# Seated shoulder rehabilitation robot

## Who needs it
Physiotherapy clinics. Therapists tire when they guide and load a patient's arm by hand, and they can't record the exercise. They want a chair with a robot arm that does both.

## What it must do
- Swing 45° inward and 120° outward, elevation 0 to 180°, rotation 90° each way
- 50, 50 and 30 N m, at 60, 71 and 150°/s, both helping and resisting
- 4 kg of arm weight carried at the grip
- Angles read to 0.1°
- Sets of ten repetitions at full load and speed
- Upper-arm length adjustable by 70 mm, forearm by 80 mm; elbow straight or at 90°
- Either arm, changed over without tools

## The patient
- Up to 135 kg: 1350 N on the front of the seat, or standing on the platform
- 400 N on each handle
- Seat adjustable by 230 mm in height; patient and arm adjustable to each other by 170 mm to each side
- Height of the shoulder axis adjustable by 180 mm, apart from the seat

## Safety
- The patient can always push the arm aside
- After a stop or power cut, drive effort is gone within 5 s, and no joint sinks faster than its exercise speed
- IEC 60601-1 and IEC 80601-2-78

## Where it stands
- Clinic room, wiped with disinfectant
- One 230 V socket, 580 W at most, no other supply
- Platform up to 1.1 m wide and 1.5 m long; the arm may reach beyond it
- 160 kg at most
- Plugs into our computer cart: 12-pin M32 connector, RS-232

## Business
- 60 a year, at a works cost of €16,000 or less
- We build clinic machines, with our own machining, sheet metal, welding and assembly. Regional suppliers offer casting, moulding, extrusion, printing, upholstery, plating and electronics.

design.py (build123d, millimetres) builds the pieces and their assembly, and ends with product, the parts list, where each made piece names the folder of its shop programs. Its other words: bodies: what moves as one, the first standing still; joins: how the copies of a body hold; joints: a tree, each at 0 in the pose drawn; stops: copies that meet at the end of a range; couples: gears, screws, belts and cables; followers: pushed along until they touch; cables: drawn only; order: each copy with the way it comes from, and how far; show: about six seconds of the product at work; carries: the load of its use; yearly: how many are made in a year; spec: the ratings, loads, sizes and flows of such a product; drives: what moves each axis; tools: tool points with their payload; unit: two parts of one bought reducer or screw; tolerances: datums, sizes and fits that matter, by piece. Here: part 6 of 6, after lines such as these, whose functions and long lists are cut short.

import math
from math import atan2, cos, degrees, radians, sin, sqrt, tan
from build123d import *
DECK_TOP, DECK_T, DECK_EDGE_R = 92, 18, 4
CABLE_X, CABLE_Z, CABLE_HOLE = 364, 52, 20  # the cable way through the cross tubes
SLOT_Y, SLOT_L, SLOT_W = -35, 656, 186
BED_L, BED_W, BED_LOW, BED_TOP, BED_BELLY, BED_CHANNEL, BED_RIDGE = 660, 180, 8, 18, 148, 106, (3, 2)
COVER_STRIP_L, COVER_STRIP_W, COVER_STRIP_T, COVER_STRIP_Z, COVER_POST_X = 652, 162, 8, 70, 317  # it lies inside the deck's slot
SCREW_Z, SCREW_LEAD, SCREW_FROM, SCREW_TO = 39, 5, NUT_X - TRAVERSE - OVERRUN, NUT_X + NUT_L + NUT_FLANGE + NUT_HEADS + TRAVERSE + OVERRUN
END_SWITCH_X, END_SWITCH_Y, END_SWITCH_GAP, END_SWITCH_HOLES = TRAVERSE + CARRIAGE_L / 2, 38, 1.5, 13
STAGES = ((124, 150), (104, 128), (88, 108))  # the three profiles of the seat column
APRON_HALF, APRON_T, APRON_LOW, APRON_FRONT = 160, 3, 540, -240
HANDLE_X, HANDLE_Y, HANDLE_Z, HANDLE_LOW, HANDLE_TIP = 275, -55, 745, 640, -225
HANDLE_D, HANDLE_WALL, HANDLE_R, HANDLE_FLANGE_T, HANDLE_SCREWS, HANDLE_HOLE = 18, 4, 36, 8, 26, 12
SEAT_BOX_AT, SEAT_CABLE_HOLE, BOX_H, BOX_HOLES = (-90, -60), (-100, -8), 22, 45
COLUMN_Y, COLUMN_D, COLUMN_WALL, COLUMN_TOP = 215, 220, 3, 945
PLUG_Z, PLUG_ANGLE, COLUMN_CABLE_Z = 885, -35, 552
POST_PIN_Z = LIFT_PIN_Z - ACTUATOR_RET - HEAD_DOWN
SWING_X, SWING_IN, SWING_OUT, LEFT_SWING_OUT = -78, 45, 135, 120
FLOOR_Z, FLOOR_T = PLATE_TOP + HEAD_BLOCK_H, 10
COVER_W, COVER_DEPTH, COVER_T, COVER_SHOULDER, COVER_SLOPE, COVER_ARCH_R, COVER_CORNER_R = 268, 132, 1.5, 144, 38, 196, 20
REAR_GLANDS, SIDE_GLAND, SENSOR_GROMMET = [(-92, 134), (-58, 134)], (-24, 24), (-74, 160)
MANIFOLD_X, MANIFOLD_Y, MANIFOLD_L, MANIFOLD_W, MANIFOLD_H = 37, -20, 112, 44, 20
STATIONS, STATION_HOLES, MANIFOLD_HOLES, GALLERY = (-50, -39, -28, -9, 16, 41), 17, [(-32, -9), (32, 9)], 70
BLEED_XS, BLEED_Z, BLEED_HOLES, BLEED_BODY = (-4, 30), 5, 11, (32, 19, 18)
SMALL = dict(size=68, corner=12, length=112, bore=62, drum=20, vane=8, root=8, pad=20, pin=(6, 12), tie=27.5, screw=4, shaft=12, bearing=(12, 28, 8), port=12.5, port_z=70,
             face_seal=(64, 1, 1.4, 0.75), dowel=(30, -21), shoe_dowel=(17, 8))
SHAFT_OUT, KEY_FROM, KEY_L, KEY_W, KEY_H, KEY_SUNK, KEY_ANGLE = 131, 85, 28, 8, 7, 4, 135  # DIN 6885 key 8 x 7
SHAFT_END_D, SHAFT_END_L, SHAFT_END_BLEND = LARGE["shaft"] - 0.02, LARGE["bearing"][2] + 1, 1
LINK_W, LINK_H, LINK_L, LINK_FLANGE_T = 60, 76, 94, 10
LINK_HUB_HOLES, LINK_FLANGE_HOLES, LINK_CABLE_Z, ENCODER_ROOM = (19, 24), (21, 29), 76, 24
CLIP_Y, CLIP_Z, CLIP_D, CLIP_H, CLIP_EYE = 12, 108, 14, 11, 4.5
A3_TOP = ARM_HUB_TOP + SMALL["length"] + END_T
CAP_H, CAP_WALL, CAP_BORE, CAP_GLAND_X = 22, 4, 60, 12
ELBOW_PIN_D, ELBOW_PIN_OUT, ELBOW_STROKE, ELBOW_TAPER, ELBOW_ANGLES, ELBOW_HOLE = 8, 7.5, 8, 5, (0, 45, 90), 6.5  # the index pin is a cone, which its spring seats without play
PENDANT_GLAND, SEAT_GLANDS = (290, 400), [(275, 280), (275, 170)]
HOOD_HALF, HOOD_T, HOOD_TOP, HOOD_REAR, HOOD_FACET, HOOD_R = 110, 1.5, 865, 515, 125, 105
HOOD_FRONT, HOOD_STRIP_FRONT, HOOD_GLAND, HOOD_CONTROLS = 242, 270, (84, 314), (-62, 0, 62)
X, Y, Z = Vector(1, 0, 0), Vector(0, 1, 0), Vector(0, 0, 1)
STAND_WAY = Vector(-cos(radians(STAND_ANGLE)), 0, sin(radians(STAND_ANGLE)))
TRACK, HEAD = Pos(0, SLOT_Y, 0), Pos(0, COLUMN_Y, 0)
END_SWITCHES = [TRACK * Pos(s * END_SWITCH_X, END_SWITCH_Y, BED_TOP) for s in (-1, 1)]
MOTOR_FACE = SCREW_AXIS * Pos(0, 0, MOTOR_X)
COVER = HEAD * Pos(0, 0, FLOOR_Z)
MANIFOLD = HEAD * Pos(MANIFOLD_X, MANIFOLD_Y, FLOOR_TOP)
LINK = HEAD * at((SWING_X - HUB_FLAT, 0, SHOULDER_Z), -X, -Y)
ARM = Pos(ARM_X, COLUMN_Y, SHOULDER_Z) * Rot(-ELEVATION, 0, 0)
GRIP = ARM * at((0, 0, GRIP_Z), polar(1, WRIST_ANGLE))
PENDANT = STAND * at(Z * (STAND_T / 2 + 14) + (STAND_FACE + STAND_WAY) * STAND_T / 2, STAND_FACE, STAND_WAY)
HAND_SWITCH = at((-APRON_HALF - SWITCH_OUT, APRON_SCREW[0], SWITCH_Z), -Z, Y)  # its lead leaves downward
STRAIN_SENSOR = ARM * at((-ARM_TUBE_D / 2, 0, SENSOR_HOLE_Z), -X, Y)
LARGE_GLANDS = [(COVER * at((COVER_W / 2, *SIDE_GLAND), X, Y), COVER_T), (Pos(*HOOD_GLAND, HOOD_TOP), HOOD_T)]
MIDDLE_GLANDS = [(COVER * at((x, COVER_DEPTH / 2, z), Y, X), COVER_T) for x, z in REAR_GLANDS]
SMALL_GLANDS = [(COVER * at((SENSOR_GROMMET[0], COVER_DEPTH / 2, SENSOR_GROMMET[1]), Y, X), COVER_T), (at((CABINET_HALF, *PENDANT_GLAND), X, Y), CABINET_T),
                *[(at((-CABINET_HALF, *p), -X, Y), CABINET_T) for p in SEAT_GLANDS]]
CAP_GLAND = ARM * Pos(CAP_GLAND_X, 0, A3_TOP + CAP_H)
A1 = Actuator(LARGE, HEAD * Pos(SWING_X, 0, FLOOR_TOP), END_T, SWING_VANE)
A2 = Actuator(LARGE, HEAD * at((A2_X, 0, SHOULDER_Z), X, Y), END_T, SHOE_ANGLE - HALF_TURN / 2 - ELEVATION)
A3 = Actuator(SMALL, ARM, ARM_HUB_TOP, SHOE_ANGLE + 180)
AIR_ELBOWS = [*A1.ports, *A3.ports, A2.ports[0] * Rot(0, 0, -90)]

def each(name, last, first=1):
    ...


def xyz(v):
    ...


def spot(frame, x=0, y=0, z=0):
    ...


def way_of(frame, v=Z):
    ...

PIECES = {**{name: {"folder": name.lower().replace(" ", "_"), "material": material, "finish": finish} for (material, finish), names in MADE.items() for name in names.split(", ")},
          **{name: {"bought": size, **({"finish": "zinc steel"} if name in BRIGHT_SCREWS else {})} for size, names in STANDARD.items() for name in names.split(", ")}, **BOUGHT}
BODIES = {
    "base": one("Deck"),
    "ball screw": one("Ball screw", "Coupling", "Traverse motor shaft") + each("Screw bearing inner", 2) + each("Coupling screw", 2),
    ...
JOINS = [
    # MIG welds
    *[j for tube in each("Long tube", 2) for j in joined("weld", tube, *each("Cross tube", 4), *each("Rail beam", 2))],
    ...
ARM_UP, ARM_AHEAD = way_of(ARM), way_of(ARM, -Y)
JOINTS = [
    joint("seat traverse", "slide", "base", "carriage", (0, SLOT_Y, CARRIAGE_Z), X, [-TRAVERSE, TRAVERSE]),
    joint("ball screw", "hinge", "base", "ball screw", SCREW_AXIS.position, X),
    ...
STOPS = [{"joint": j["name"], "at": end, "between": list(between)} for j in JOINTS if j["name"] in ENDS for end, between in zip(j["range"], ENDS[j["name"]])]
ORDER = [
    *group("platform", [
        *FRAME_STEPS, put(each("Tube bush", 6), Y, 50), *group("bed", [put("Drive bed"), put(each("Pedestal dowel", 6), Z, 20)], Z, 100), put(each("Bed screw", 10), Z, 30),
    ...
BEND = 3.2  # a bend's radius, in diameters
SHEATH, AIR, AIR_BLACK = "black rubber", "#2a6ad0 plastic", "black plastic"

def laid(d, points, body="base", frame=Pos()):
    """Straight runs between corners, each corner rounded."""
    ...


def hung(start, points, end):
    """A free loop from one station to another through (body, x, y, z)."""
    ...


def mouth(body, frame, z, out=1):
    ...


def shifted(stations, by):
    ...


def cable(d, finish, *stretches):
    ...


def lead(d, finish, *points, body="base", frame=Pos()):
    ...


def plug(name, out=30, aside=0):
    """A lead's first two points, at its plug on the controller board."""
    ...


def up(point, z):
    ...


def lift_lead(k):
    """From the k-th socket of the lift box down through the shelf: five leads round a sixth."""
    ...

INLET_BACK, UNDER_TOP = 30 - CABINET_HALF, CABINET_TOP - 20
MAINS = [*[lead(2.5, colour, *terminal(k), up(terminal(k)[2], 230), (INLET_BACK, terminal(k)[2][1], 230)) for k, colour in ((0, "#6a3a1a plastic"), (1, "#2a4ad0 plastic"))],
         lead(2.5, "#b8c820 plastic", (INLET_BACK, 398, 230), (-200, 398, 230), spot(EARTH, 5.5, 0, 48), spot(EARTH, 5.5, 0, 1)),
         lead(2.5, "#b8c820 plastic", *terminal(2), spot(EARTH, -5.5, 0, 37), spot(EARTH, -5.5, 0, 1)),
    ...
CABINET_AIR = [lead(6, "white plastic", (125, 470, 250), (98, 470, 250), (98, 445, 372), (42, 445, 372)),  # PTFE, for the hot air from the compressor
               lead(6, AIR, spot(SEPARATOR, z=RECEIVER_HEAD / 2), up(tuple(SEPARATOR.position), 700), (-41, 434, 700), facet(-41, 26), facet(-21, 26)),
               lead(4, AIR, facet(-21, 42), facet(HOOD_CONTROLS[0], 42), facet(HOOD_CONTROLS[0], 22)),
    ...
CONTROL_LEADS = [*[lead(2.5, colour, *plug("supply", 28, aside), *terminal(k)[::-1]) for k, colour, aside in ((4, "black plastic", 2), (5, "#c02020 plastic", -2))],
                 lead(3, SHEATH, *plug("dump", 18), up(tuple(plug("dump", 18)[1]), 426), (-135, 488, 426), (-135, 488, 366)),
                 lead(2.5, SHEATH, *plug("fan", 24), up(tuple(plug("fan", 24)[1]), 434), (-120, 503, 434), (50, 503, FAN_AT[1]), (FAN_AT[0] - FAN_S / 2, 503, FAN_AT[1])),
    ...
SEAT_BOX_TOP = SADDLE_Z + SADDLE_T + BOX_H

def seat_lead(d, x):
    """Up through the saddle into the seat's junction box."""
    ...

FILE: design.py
def button_lead(s):
    start, z = (SEAT_BOX_AT[0] + 22 + 6 * s, SEAT_BOX_AT[1], SEAT_BOX_TOP), HANDLE_LOW
    inside = laid(3, [start, up(start, z), (s * 128, HANDLE_Y, z), (s * APRON_HALF, HANDLE_Y, z)], "seat")
    return cable(3, SHEATH, inside, laid(HANDLE_R / BEND, [(s * APRON_HALF, HANDLE_Y, z), (s * HANDLE_X, HANDLE_Y, z), (s * HANDLE_X, HANDLE_Y, HANDLE_Z), (s * HANDLE_X, HANDLE_TIP, HANDLE_Z)], "seat"))


ON_DECK = DECK_TOP + 3
SEAT_COLUMN_SOCKET = ("carriage", Vector(-30, SLOT_Y + STAGES[0][1] / 2, 190), -Y)
SEAT_LEADS = [
    cable(5, SHEATH, laid(5, [*plug("seat", 44), (-215, *SEAT_GLANDS[0]), spot(SMALL_GLANDS[2][0], z=18)]),
          hung(mouth("base", SMALL_GLANDS[2][0], 18), [("base", -322, 272, 230), ("base", -300, 215, 125), ("carriage", -200, 110, 130), ("seat", -108, 25, 400)], seat_lead(5, 5)[0]), seat_lead(5, 5)),
    cable(4, SHEATH, hung(mouth("seat", HAND_SWITCH, 65), [("seat", -143, 0, 470)], seat_lead(4, -5)[0]), seat_lead(4, -5)),
    button_lead(1), button_lead(-1)]
PENDANT_CORD = [("base", 290, 300, 470), ("base", 296, 350, 400), ("base", 296, 395, 300), ("base", 296, 415, 220), ("base", 298, 365, 192), ("base", 302, 300, 240), ("base", 314, 285, 330)]
LIFT_LEADS = [
    lead(5, SHEATH, *lift_lead(1), up(lift_lead(1)[1], 140), (-125, 312, 128), (-80, 385, 128), (56, 385, 128), (56, 385, 56), (40, 434, CABLE_Z), (-CABLE_X, 434, CABLE_Z), (-CABLE_X, SLOT_Y + 12, CABLE_Z), spot(MOTOR_FACE, 12, 0, -102)),
    lead(4, SHEATH, *lift_lead(5), up(lift_lead(5)[1], 150), (-125, 304, 136), (-80, 398, 136), (56, 398, 136), (56, 398, CABLE_Z + 8), (40, 440, CABLE_Z + 5), (-CABLE_X, 440, CABLE_Z + 5),
         (-CABLE_X, SLOT_Y + END_SWITCH_Y, CABLE_Z + 5), spot(END_SWITCHES[0], -40, 0, 16), spot(END_SWITCHES[0], -8, 0, 16)),
    lead(3, SHEATH, *[(s * (END_SWITCH_X - x), END_SWITCH_Y + y, BED_TOP + z) for s in (-1, 1) for x, y, z in ((8, 0, 16), (30, 0, 16), (60, 9, 2))[::-s]], frame=TRACK),
    # The seat column's lead lies in a loop that is long enough for the far end of the traverse
    cable(5, SHEATH, laid(5, [*lift_lead(2), up(lift_lead(2)[1], 240), (-200, *SEAT_GLANDS[1]), spot(SMALL_GLANDS[3][0], z=18)]),
          hung(mouth("base", SMALL_GLANDS[3][0], 18), [("base", -352, 276, 145), ("base", -410, 255, ON_DECK + 10), ("base", -418, 195, ON_DECK + 3), ("base", -350, 160, ON_DECK + 3), ("base", -260, 140, ON_DECK + 8),
                                                        ("carriage", -120, 88, 165), ("carriage", -52, 78, 186)], SEAT_COLUMN_SOCKET)),
    lead(5, SHEATH, *lift_lead(3), up(lift_lead(3)[1], 431), (-125, 318, 431), (-50, 362, 431), (0, 362, 431), (0, 362, COLUMN_CABLE_Z), (0, COLUMN_Y + 45, COLUMN_CABLE_Z), (-38, COLUMN_Y + 42, POST_PIN_Z + 70), (-38, COLUMN_Y + 17, POST_PIN_Z + 70)),
    cable(5, SHEATH, hung(("base", spot(PENDANT, 0, 0, 8), -STAND_WAY), [], ("base", Vector(*PENDANT_CORD[0][1:]), -Z))[:1],
          hung(("base", spot(PENDANT, -1, 0, 8), -STAND_WAY), PENDANT_CORD, mouth("base", SMALL_GLANDS[1][0], 18, -1))[1:],
          laid(5, [spot(SMALL_GLANDS[1][0], z=18), (200, *PENDANT_GLAND), (100, 345, 414), (-110, 330, 414), up(lift_lead(4)[1], 414), *lift_lead(4)[::-1]]))]

# The three conduits, and what runs in them.
HEAD_CONDUIT = hung(mouth("base", LARGE_GLANDS[1][0], 24), [("base", 140, 306, 962), ("base", 226, 290, 1012), ("base", 294, 265, 1065), ("lift", 329, 212, 1135), ("lift", 328, 153, 1209), ("head", 274, 145, 1275)], mouth("head", LARGE_GLANDS[0][0], 24, -1))
LINK_CONDUIT = hung(mouth("head", MIDDLE_GLANDS[1][0], 24), [("head", -105, 358, 1405), ("head", -195, 338, 1388), ("head", -247, 326, 1432), ("link", -278, 312, 1484), ("link", -318, 280, 1496), ("link", -334, 250, 1440), ("link", -305, 238, 1378)],
                    ("link", spot(A2.ports[1], z=64) - X * 12, Vector(0.6, 0, -1).normalized()))
ARM_CONDUIT = hung(mouth("head", MIDDLE_GLANDS[0][0], 24), [("head", -140, 352, 1398), ("head", -230, 345, 1374), ("link", -323, 330, 1378), ("link", -409, 295, 1374), ("link", -465, 212, 1368), ("link", -530, 190, 1361), ("link", -610, 200, 1362),
                                                            ("shoulder", -665, 228, 1395), ("shoulder", -640, 262, 1442), ("shoulder", -550, 285, 1452)], mouth("shoulder", CAP_GLAND, 16, -1))
VALVE_XS, VALVE_BACK, VALVE_FRONT, BOX_TOP = [MANIFOLD_X + x for x in STATIONS], MANIFOLD_Y + 12, MANIFOLD_Y - 12, FLOOR_T + BOX_H
REAR_MOUTH, BLEED_Y, BLEED_TOP = COVER_DEPTH / 2 + 24, VALVE_FRONT - 15, FLOOR_T + 1 + BLEED_BODY[1]


def in_head(d, *points):
    return laid(d, points, "head", COVER)


def to_gland(d, start, k, x, z, high):
    """From start, inside the head, up to the height high and out through the k-th rear gland."""
    gland_x, gland_z = REAR_GLANDS[k]
    return in_head(d, *start, up(start[-1], high), (gland_x + x, 36, gland_z + z), (gland_x + x, REAR_MOUTH, gland_z + z))


def valve_tube(k, gland_k, s, high):
    x, y, z = VALVE_XS[k], 11 + 2.5 * s, 65 - 5 * s
    return to_gland(4, [(x, VALVE_BACK, z), (x, y, z)], gland_k, 2.2 * s, -1.5, high)


def front_tube(*start, k, z):
    """From start to the front of the k-th valve."""
    y = start[-1][1]
    return cable(4, AIR, in_head(4, *start, (VALVE_XS[k], y, z), (VALVE_XS[k], VALVE_FRONT, z)))


def elbow_end(body, port):
    return body, spot(port, 14, 0, 6.2), -way_of(port, X)


def from_arm_conduit(by, points, end):
    inside = shifted(ARM_CONDUIT[:-1], by)
    return inside[:-1] + hung(inside[-1], [("shoulder", *spot(ARM, *p)) for p in points], end)


HARNESS = [(-202, 385, UNDER_TOP), (-120, 342, UNDER_TOP), (20, 342, UNDER_TOP), (56, 372, UNDER_TOP), (56, 372, 600), *[(HOOD_GLAND[0], HOOD_GLAND[1] - 3, z) for z in (790, HOOD_TOP)]]
HARNESS_ON = [shifted(HEAD_CONDUIT, -3 * Y), in_head(8, (COVER_W / 2, SIDE_GLAND[0] - 3, SIDE_GLAND[1]), (100, SIDE_GLAND[0] - 3, SIDE_GLAND[1]), (100, SIDE_GLAND[0] - 3, 84), (100, 20, 84), (74, 49, 84), (74, 49, BOX_TOP))]
HEAD_LEADS = [
    cable(18, AIR_BLACK, HEAD_CONDUIT), cable(13, AIR_BLACK, LINK_CONDUIT), cable(13, AIR_BLACK, ARM_CONDUIT),
    # The encoders' screened pairs run inside the harness, and leave it at the board for a plug of their own
    cable(8, "#77787c rubber", laid(8, [*plug("head", 40), *HARNESS]), *HARNESS_ON),
    cable(5, "#77787c rubber", laid(8, [*plug("encoders", 40), (-202, 420, UNDER_TOP), *HARNESS]), *HARNESS_ON),
    cable(6, AIR, laid(6, [(-139, 428, 370), (-139, 428, 453), (-85, 352, 453), (40, 352, 453), (74, 380, 453), (74, 380, 600), (HOOD_GLAND[0], HOOD_GLAND[1] + 4, 800), (HOOD_GLAND[0], HOOD_GLAND[1] + 4, HOOD_TOP)]),
          shifted(HEAD_CONDUIT, 4 * Y), [("head", spot(COVER, COVER_W / 2 - 7, SIDE_GLAND[0] + 4, SIDE_GLAND[1]), -X)], [("head", spot(MANIFOLD, MANIFOLD_L / 2 + z, 0, MANIFOLD_H / 2), -X) for z in (14, 4)]),
    *[cable(3, SHEATH, in_head(3, (socket, 33, BOX_TOP), (socket, 33, z), (x + aside, 4, z), (x + aside, MANIFOLD_Y + 14, z)))
      for x, socket, aside, z in zip(VALVE_XS, (2, 8, 14, 26, 51, 76), (3.5, 3.5, 0, 0, 0, 0), (114, 114, 114, 101, 101, 101))],
    *[front_tube((VALVE_XS[k + 3], VALVE_FRONT, z), (VALVE_XS[k + 3], BLEED_Y, z), k=k, z=z) for k, z in enumerate((70, 78, 86))],
    # Each bleed valve lies between the two outlets of its holding valve
    *[front_tube((x, y, BLEED_TOP), (x, y, z), k=k, z=z) for k in (0, 1) for n in (0, 1) for x, y, z in [(MANIFOLD_X + BLEED_XS[k] + 12 * n - 6, BLEED_Y - 5 * n, 44 + 12 * k + 6 * n)]],
    *[cable(3, SHEATH, in_head(3, (x, BLEED_Y - 10, BLEED_TOP), (x, BLEED_Y - 10, 122), (x, 40, 122), (x, 40, BOX_TOP))) for x in [MANIFOLD_X + x for x in BLEED_XS]],
    # A1
    *[cable(4, AIR, in_head(4, (VALVE_XS[2], VALVE_BACK, z), (VALVE_XS[2], end.Y, z), up(tuple(end), z), end)) for z, end in zip((82, 94), [elbow_end("head", port)[1] - COVER.position for port in A1.ports])],
    cable(3, SHEATH, in_head(3, (12, 49, BOX_TOP), (12, 49, 156), (SWING_X + 13, 0, 156), spot(A1.rear, 13, 0, 16) - COVER.position)),
    # A2
    cable(4, AIR_BLACK, valve_tube(1, 1, -1, 140), shifted(LINK_CONDUIT, (-2.2, 0, -1.5)), [mouth("link", A2.ports[1], z, -1) for z in (40, 20)]),
    cable(4, AIR_BLACK, valve_tube(1, 1, 1, 140), shifted(LINK_CONDUIT[:-2], (2.2, 0, -1.5)),
          hung(shifted(LINK_CONDUIT, (2.2, 0, -1.5))[-2], [("link", *spot(AIR_ELBOWS[4], 105, 0, -8) - X * 26), ("link", *spot(AIR_ELBOWS[4], 55, 0, 6.2) - X * 4)], elbow_end("link", AIR_ELBOWS[4]))),

    cable(3, SHEATH, in_head(3, (4, 49, BOX_TOP), (4, 49, 168), (SENSOR_GROMMET[0], 36, SENSOR_GROMMET[1]), (SENSOR_GROMMET[0], COVER_DEPTH / 2 + 18, SENSOR_GROMMET[1])),
          hung(mouth("head", SMALL_GLANDS[0][0], 18), [("head", -110, 325, 1440), ("head", -196, 305, 1415), ("link", -249, 288, 1404), ("link", -267, 265, 1371), ("link", -237, 240, 1335), ("link", -192, 220, 1304)],
               ("link", spot(LINK, 0, LINK_H / 2 + 8, LINK_CABLE_Z), -Z)), laid(3, [(0, LINK_H / 2, LINK_CABLE_Z), (0, 13, LINK_CABLE_Z), (0, 13, LINK_L + LINK_FLANGE_T - 16)], "link", LINK)),
    # A3
    cable(4, AIR_BLACK, valve_tube(0, 0, -1, 146), from_arm_conduit((-2.2, 0, -1.5), [(5, 0, A3_TOP + 62), (40, 12, A3_TOP + 25)], elbow_end("shoulder", A3.ports[0]))),
    cable(4, AIR_BLACK, valve_tube(0, 0, 1, 146), from_arm_conduit((2.2, 0, -1.5), [(0, 12, A3_TOP + 62), (12, 41, A3_TOP + 25)], elbow_end("shoulder", A3.ports[1]))),
    cable(3, SHEATH, to_gland(3, [(20, 49, BOX_TOP)], 0, -1.6, 2.6, 152), shifted(ARM_CONDUIT, (-1.6, 0, 2.6)), [("shoulder", spot(A3.rear, CAP_GLAND_X, 0, 16), -ARM_UP)]),
    cable(3, SHEATH, to_gland(3, [(28, 49, BOX_TOP)], 0, 1.6, 2.6, 152),
          from_arm_conduit((1.6, 0, 2.6), [(-22, 28, A3_TOP + 62), (-40, 14, A3_TOP + 10), *[(-SMALL["size"] / 2 - CLIP_EYE, CLIP_Y, CLIP_Z + z) for z in (14, 0, -14)], (-62, 0, 68), (-103, 0, 48), (-122, 0, 0), (-87, 0, -60)], mouth("upper arm", STRAIN_SENSOR, 3, -1)))]

# Mains, 230 V 2.5 A: inlet with switch and fuse -> power supply; inlet -> the receiver's pressure switch -> compressor (400 W).
#   Earth: inlet -> compressor, and -> stud on the tray -> power supply, column, and cabinet top -> door.
# 24 V, 6.5 A: power supply -> J1 and the fuse of the controller board. The fan (0.17 A) is on J10; the ready lamp (20 mA) is on J5, switched by Q9.
# Stop, in two channels: each runs J3 -> an NC contact of the stop button -> J6 -> seat junction box -> an NC contact of the hand switch -> the coil of a force-guided relay, K1 or K2.
#   The relays' NO contacts lie in series and make the safe rail, which holds both coils. They pull in only on the processor's start pulse, which passes through both their NC contacts,
#   so a welded contact bars the next start, and releasing a stop starts nothing. The watchdog U4 drops K1 if the processor stops pulsing it. The processor reads both loops and the rail.
# Safe rail, 24 V: J2 -> lift box -> traverse motor (cut off at 1 A, and by an end switch at each end), seat column (4.2 A, with its brake) and head actuator (2.5 A), one at a time;
#   J4 -> dump valve (0.13 A, Q8); J8 -> harness -> head junction box -> three 5/3 valves (six coils of 42 mA, Q1 to Q6), two bleed valves (42 mA each, Q11) and three pressure regulators
#   (0.13 A each, commanded by filtered PWM through the buffers of U5, read by the processor's ADC).
# Air: compressor (0.9 to 1 MPa, 5 l receiver) -> water separator -> supply regulator (0.8 MPa) -> dump valve -> 6 mm tube -> manifold -> a regulator (0.69 MPa at most) and a 5/3 valve
#   for each axis -> the two sides of its vane. The throttles at the ports limit each axis's speed. Receiver and separator drain into the bottle behind the door.
# At a stop or a power cut the supply is dumped and A1, which carries no weight, is vented. The holding valves of A2 and A3 shut, and their bleed valves join the two sides of each vane through
#   a needle (0.6 and 0.4 mm): the drive is gone in about 3 s, and the trapped air lets the arm down slowly, to the rubber pads at the worst. The patient can push it aside all the while.
#   After a side change the controller creeps A1 to its stop at low pressure, and takes the side from where it finds it.
# 5 V, 1 A, from U3: processor U1 and RS-232 driver U2 (J7 -> base connector); J11 -> three SSI encoders (RS-422, U6 and U7) and the strain sensor; J6 -> the two handle buttons.
CABLES = MAINS + CABINET_AIR + CONTROL_LEADS + SEAT_LEADS + LIFT_LEADS + HEAD_LEADS

product = {
    "name": "Seated shoulder rehabilitation robot",
    "yearly": 60,
    "pieces": PIECES,
    "bodies": BODIES,
    "joins": JOINS,
    "joints": JOINTS,
    "stops": STOPS,
    "followers": [{"joint": name, "between": [pin, "Thrust washer-1", "Turntable-1"], "toward": -1} for name, pin in zip(("right stop", "left stop"), each("Swing stop pin", 2))],
    "couples": [{"follows": "ball screw", "drive": "seat traverse", "ratio": -360 / SCREW_LEAD, "between": ["Ball screw-1", "Ball nut-1"], "unit": True},
                {"follows": "middle stage", "drive": "seat lift", "ratio": 0.5, "between": ["Seat column middle-1", "Seat column top-1"], "unit": True}],
    "drives": [{"joint": "swing", "by": ["Large housing-1", "Large rotor-1"], "rated": 50, "peak": 52, "speed": 60},
               {"joint": "elevation", "by": ["Large housing-2", "Large rotor-2"], "rated": 50, "peak": 52, "speed": 71},
               {"joint": "rotation", "by": ["Small housing-1", "Small rotor-1"], "rated": 30, "peak": 30, "speed": 150},
               {"joint": "head lift", "by": ["Lift actuator-1", "Lift rod-1"], "rated": 1500, "peak": 1500, "speed": 6, "brake": True},  # its screw locks itself; it has no brake of its own
               {"joint": "seat lift", "by": ["Seat column base-1", "Seat column top-1"], "rated": 2000, "peak": 2000, "speed": 15, "brake": True},
               {"joint": "seat traverse", "by": ["Traverse gearbox-1", "Traverse motor shaft-1"], "rated": 1000, "peak": 1600, "speed": 9}],
    "tools": [{"on": "Grip bar-1", "at": xyz(GRIP.position), "payload_kg": 4}],
    "cables": CABLES,
    "order": ORDER,
    "tolerances": {"Large rotor": {"features": [{"at": [SHAFT_END_D / 2, 0, SHAFT_END_L / 2 - SHAFT_OUT], "size": "h7"}]}},  # on the size as drawn, which makes 25 f7
    "carries": [{"on": ["Seat cover-1"], "newtons": 1350}],
    "show": [{"move": {"seat traverse": -100, "seat lift": -80, "head lift": 70}, "seconds": 1.2},
             {"move": {"elevation": 72, "elbow pin": ELBOW_STROKE}, "seconds": 1},
             {"move": {"swing": -80, "elbow": 90}, "seconds": 1.2},
             {"move": {"elbow pin": 0}, "seconds": 0.2},
             {"move": {"rotation": 80}, "seconds": 0.8},
             {"move": {"rotation": -40, "swing": 20}, "seconds": 1.2},
             {"move": {"elevation": 140, "rotation": 0, "swing": 0}, "seconds": 1}],
    "spec": {"grams": 160000, "size": [1100, None, None], "volts": 230, "watts": 580,
             "loads": [{"on": "Left handle-1", "newtons": 400, "way": [0, 0, -1], "at": [HANDLE_X, HANDLE_TIP + 50, HANDLE_Z]},
                       {"on": "Thigh cover-1", "newtons": 1350, "way": [0, 0, -1]}, {"on": "Slot cover-1", "newtons": 1350, "way": [0, 0, -1], "at": [210, SLOT_Y, COVER_STRIP_Z + COVER_STRIP_T]},
                       {"in": "Large housing-2", "bar": 6.9}, {"in": "Small housing-1", "bar": 6.9}],
             "flows": [{"of": "air", "bar": 8, "in": xyz(spot(MANIFOLD, MANIFOLD_L / 2 - 6, 0, MANIFOLD_H / 2)), "out": xyz(spot(MANIFOLD, STATIONS[3], 0, MANIFOLD_H - 2)), "bore": 2.5}]},
}
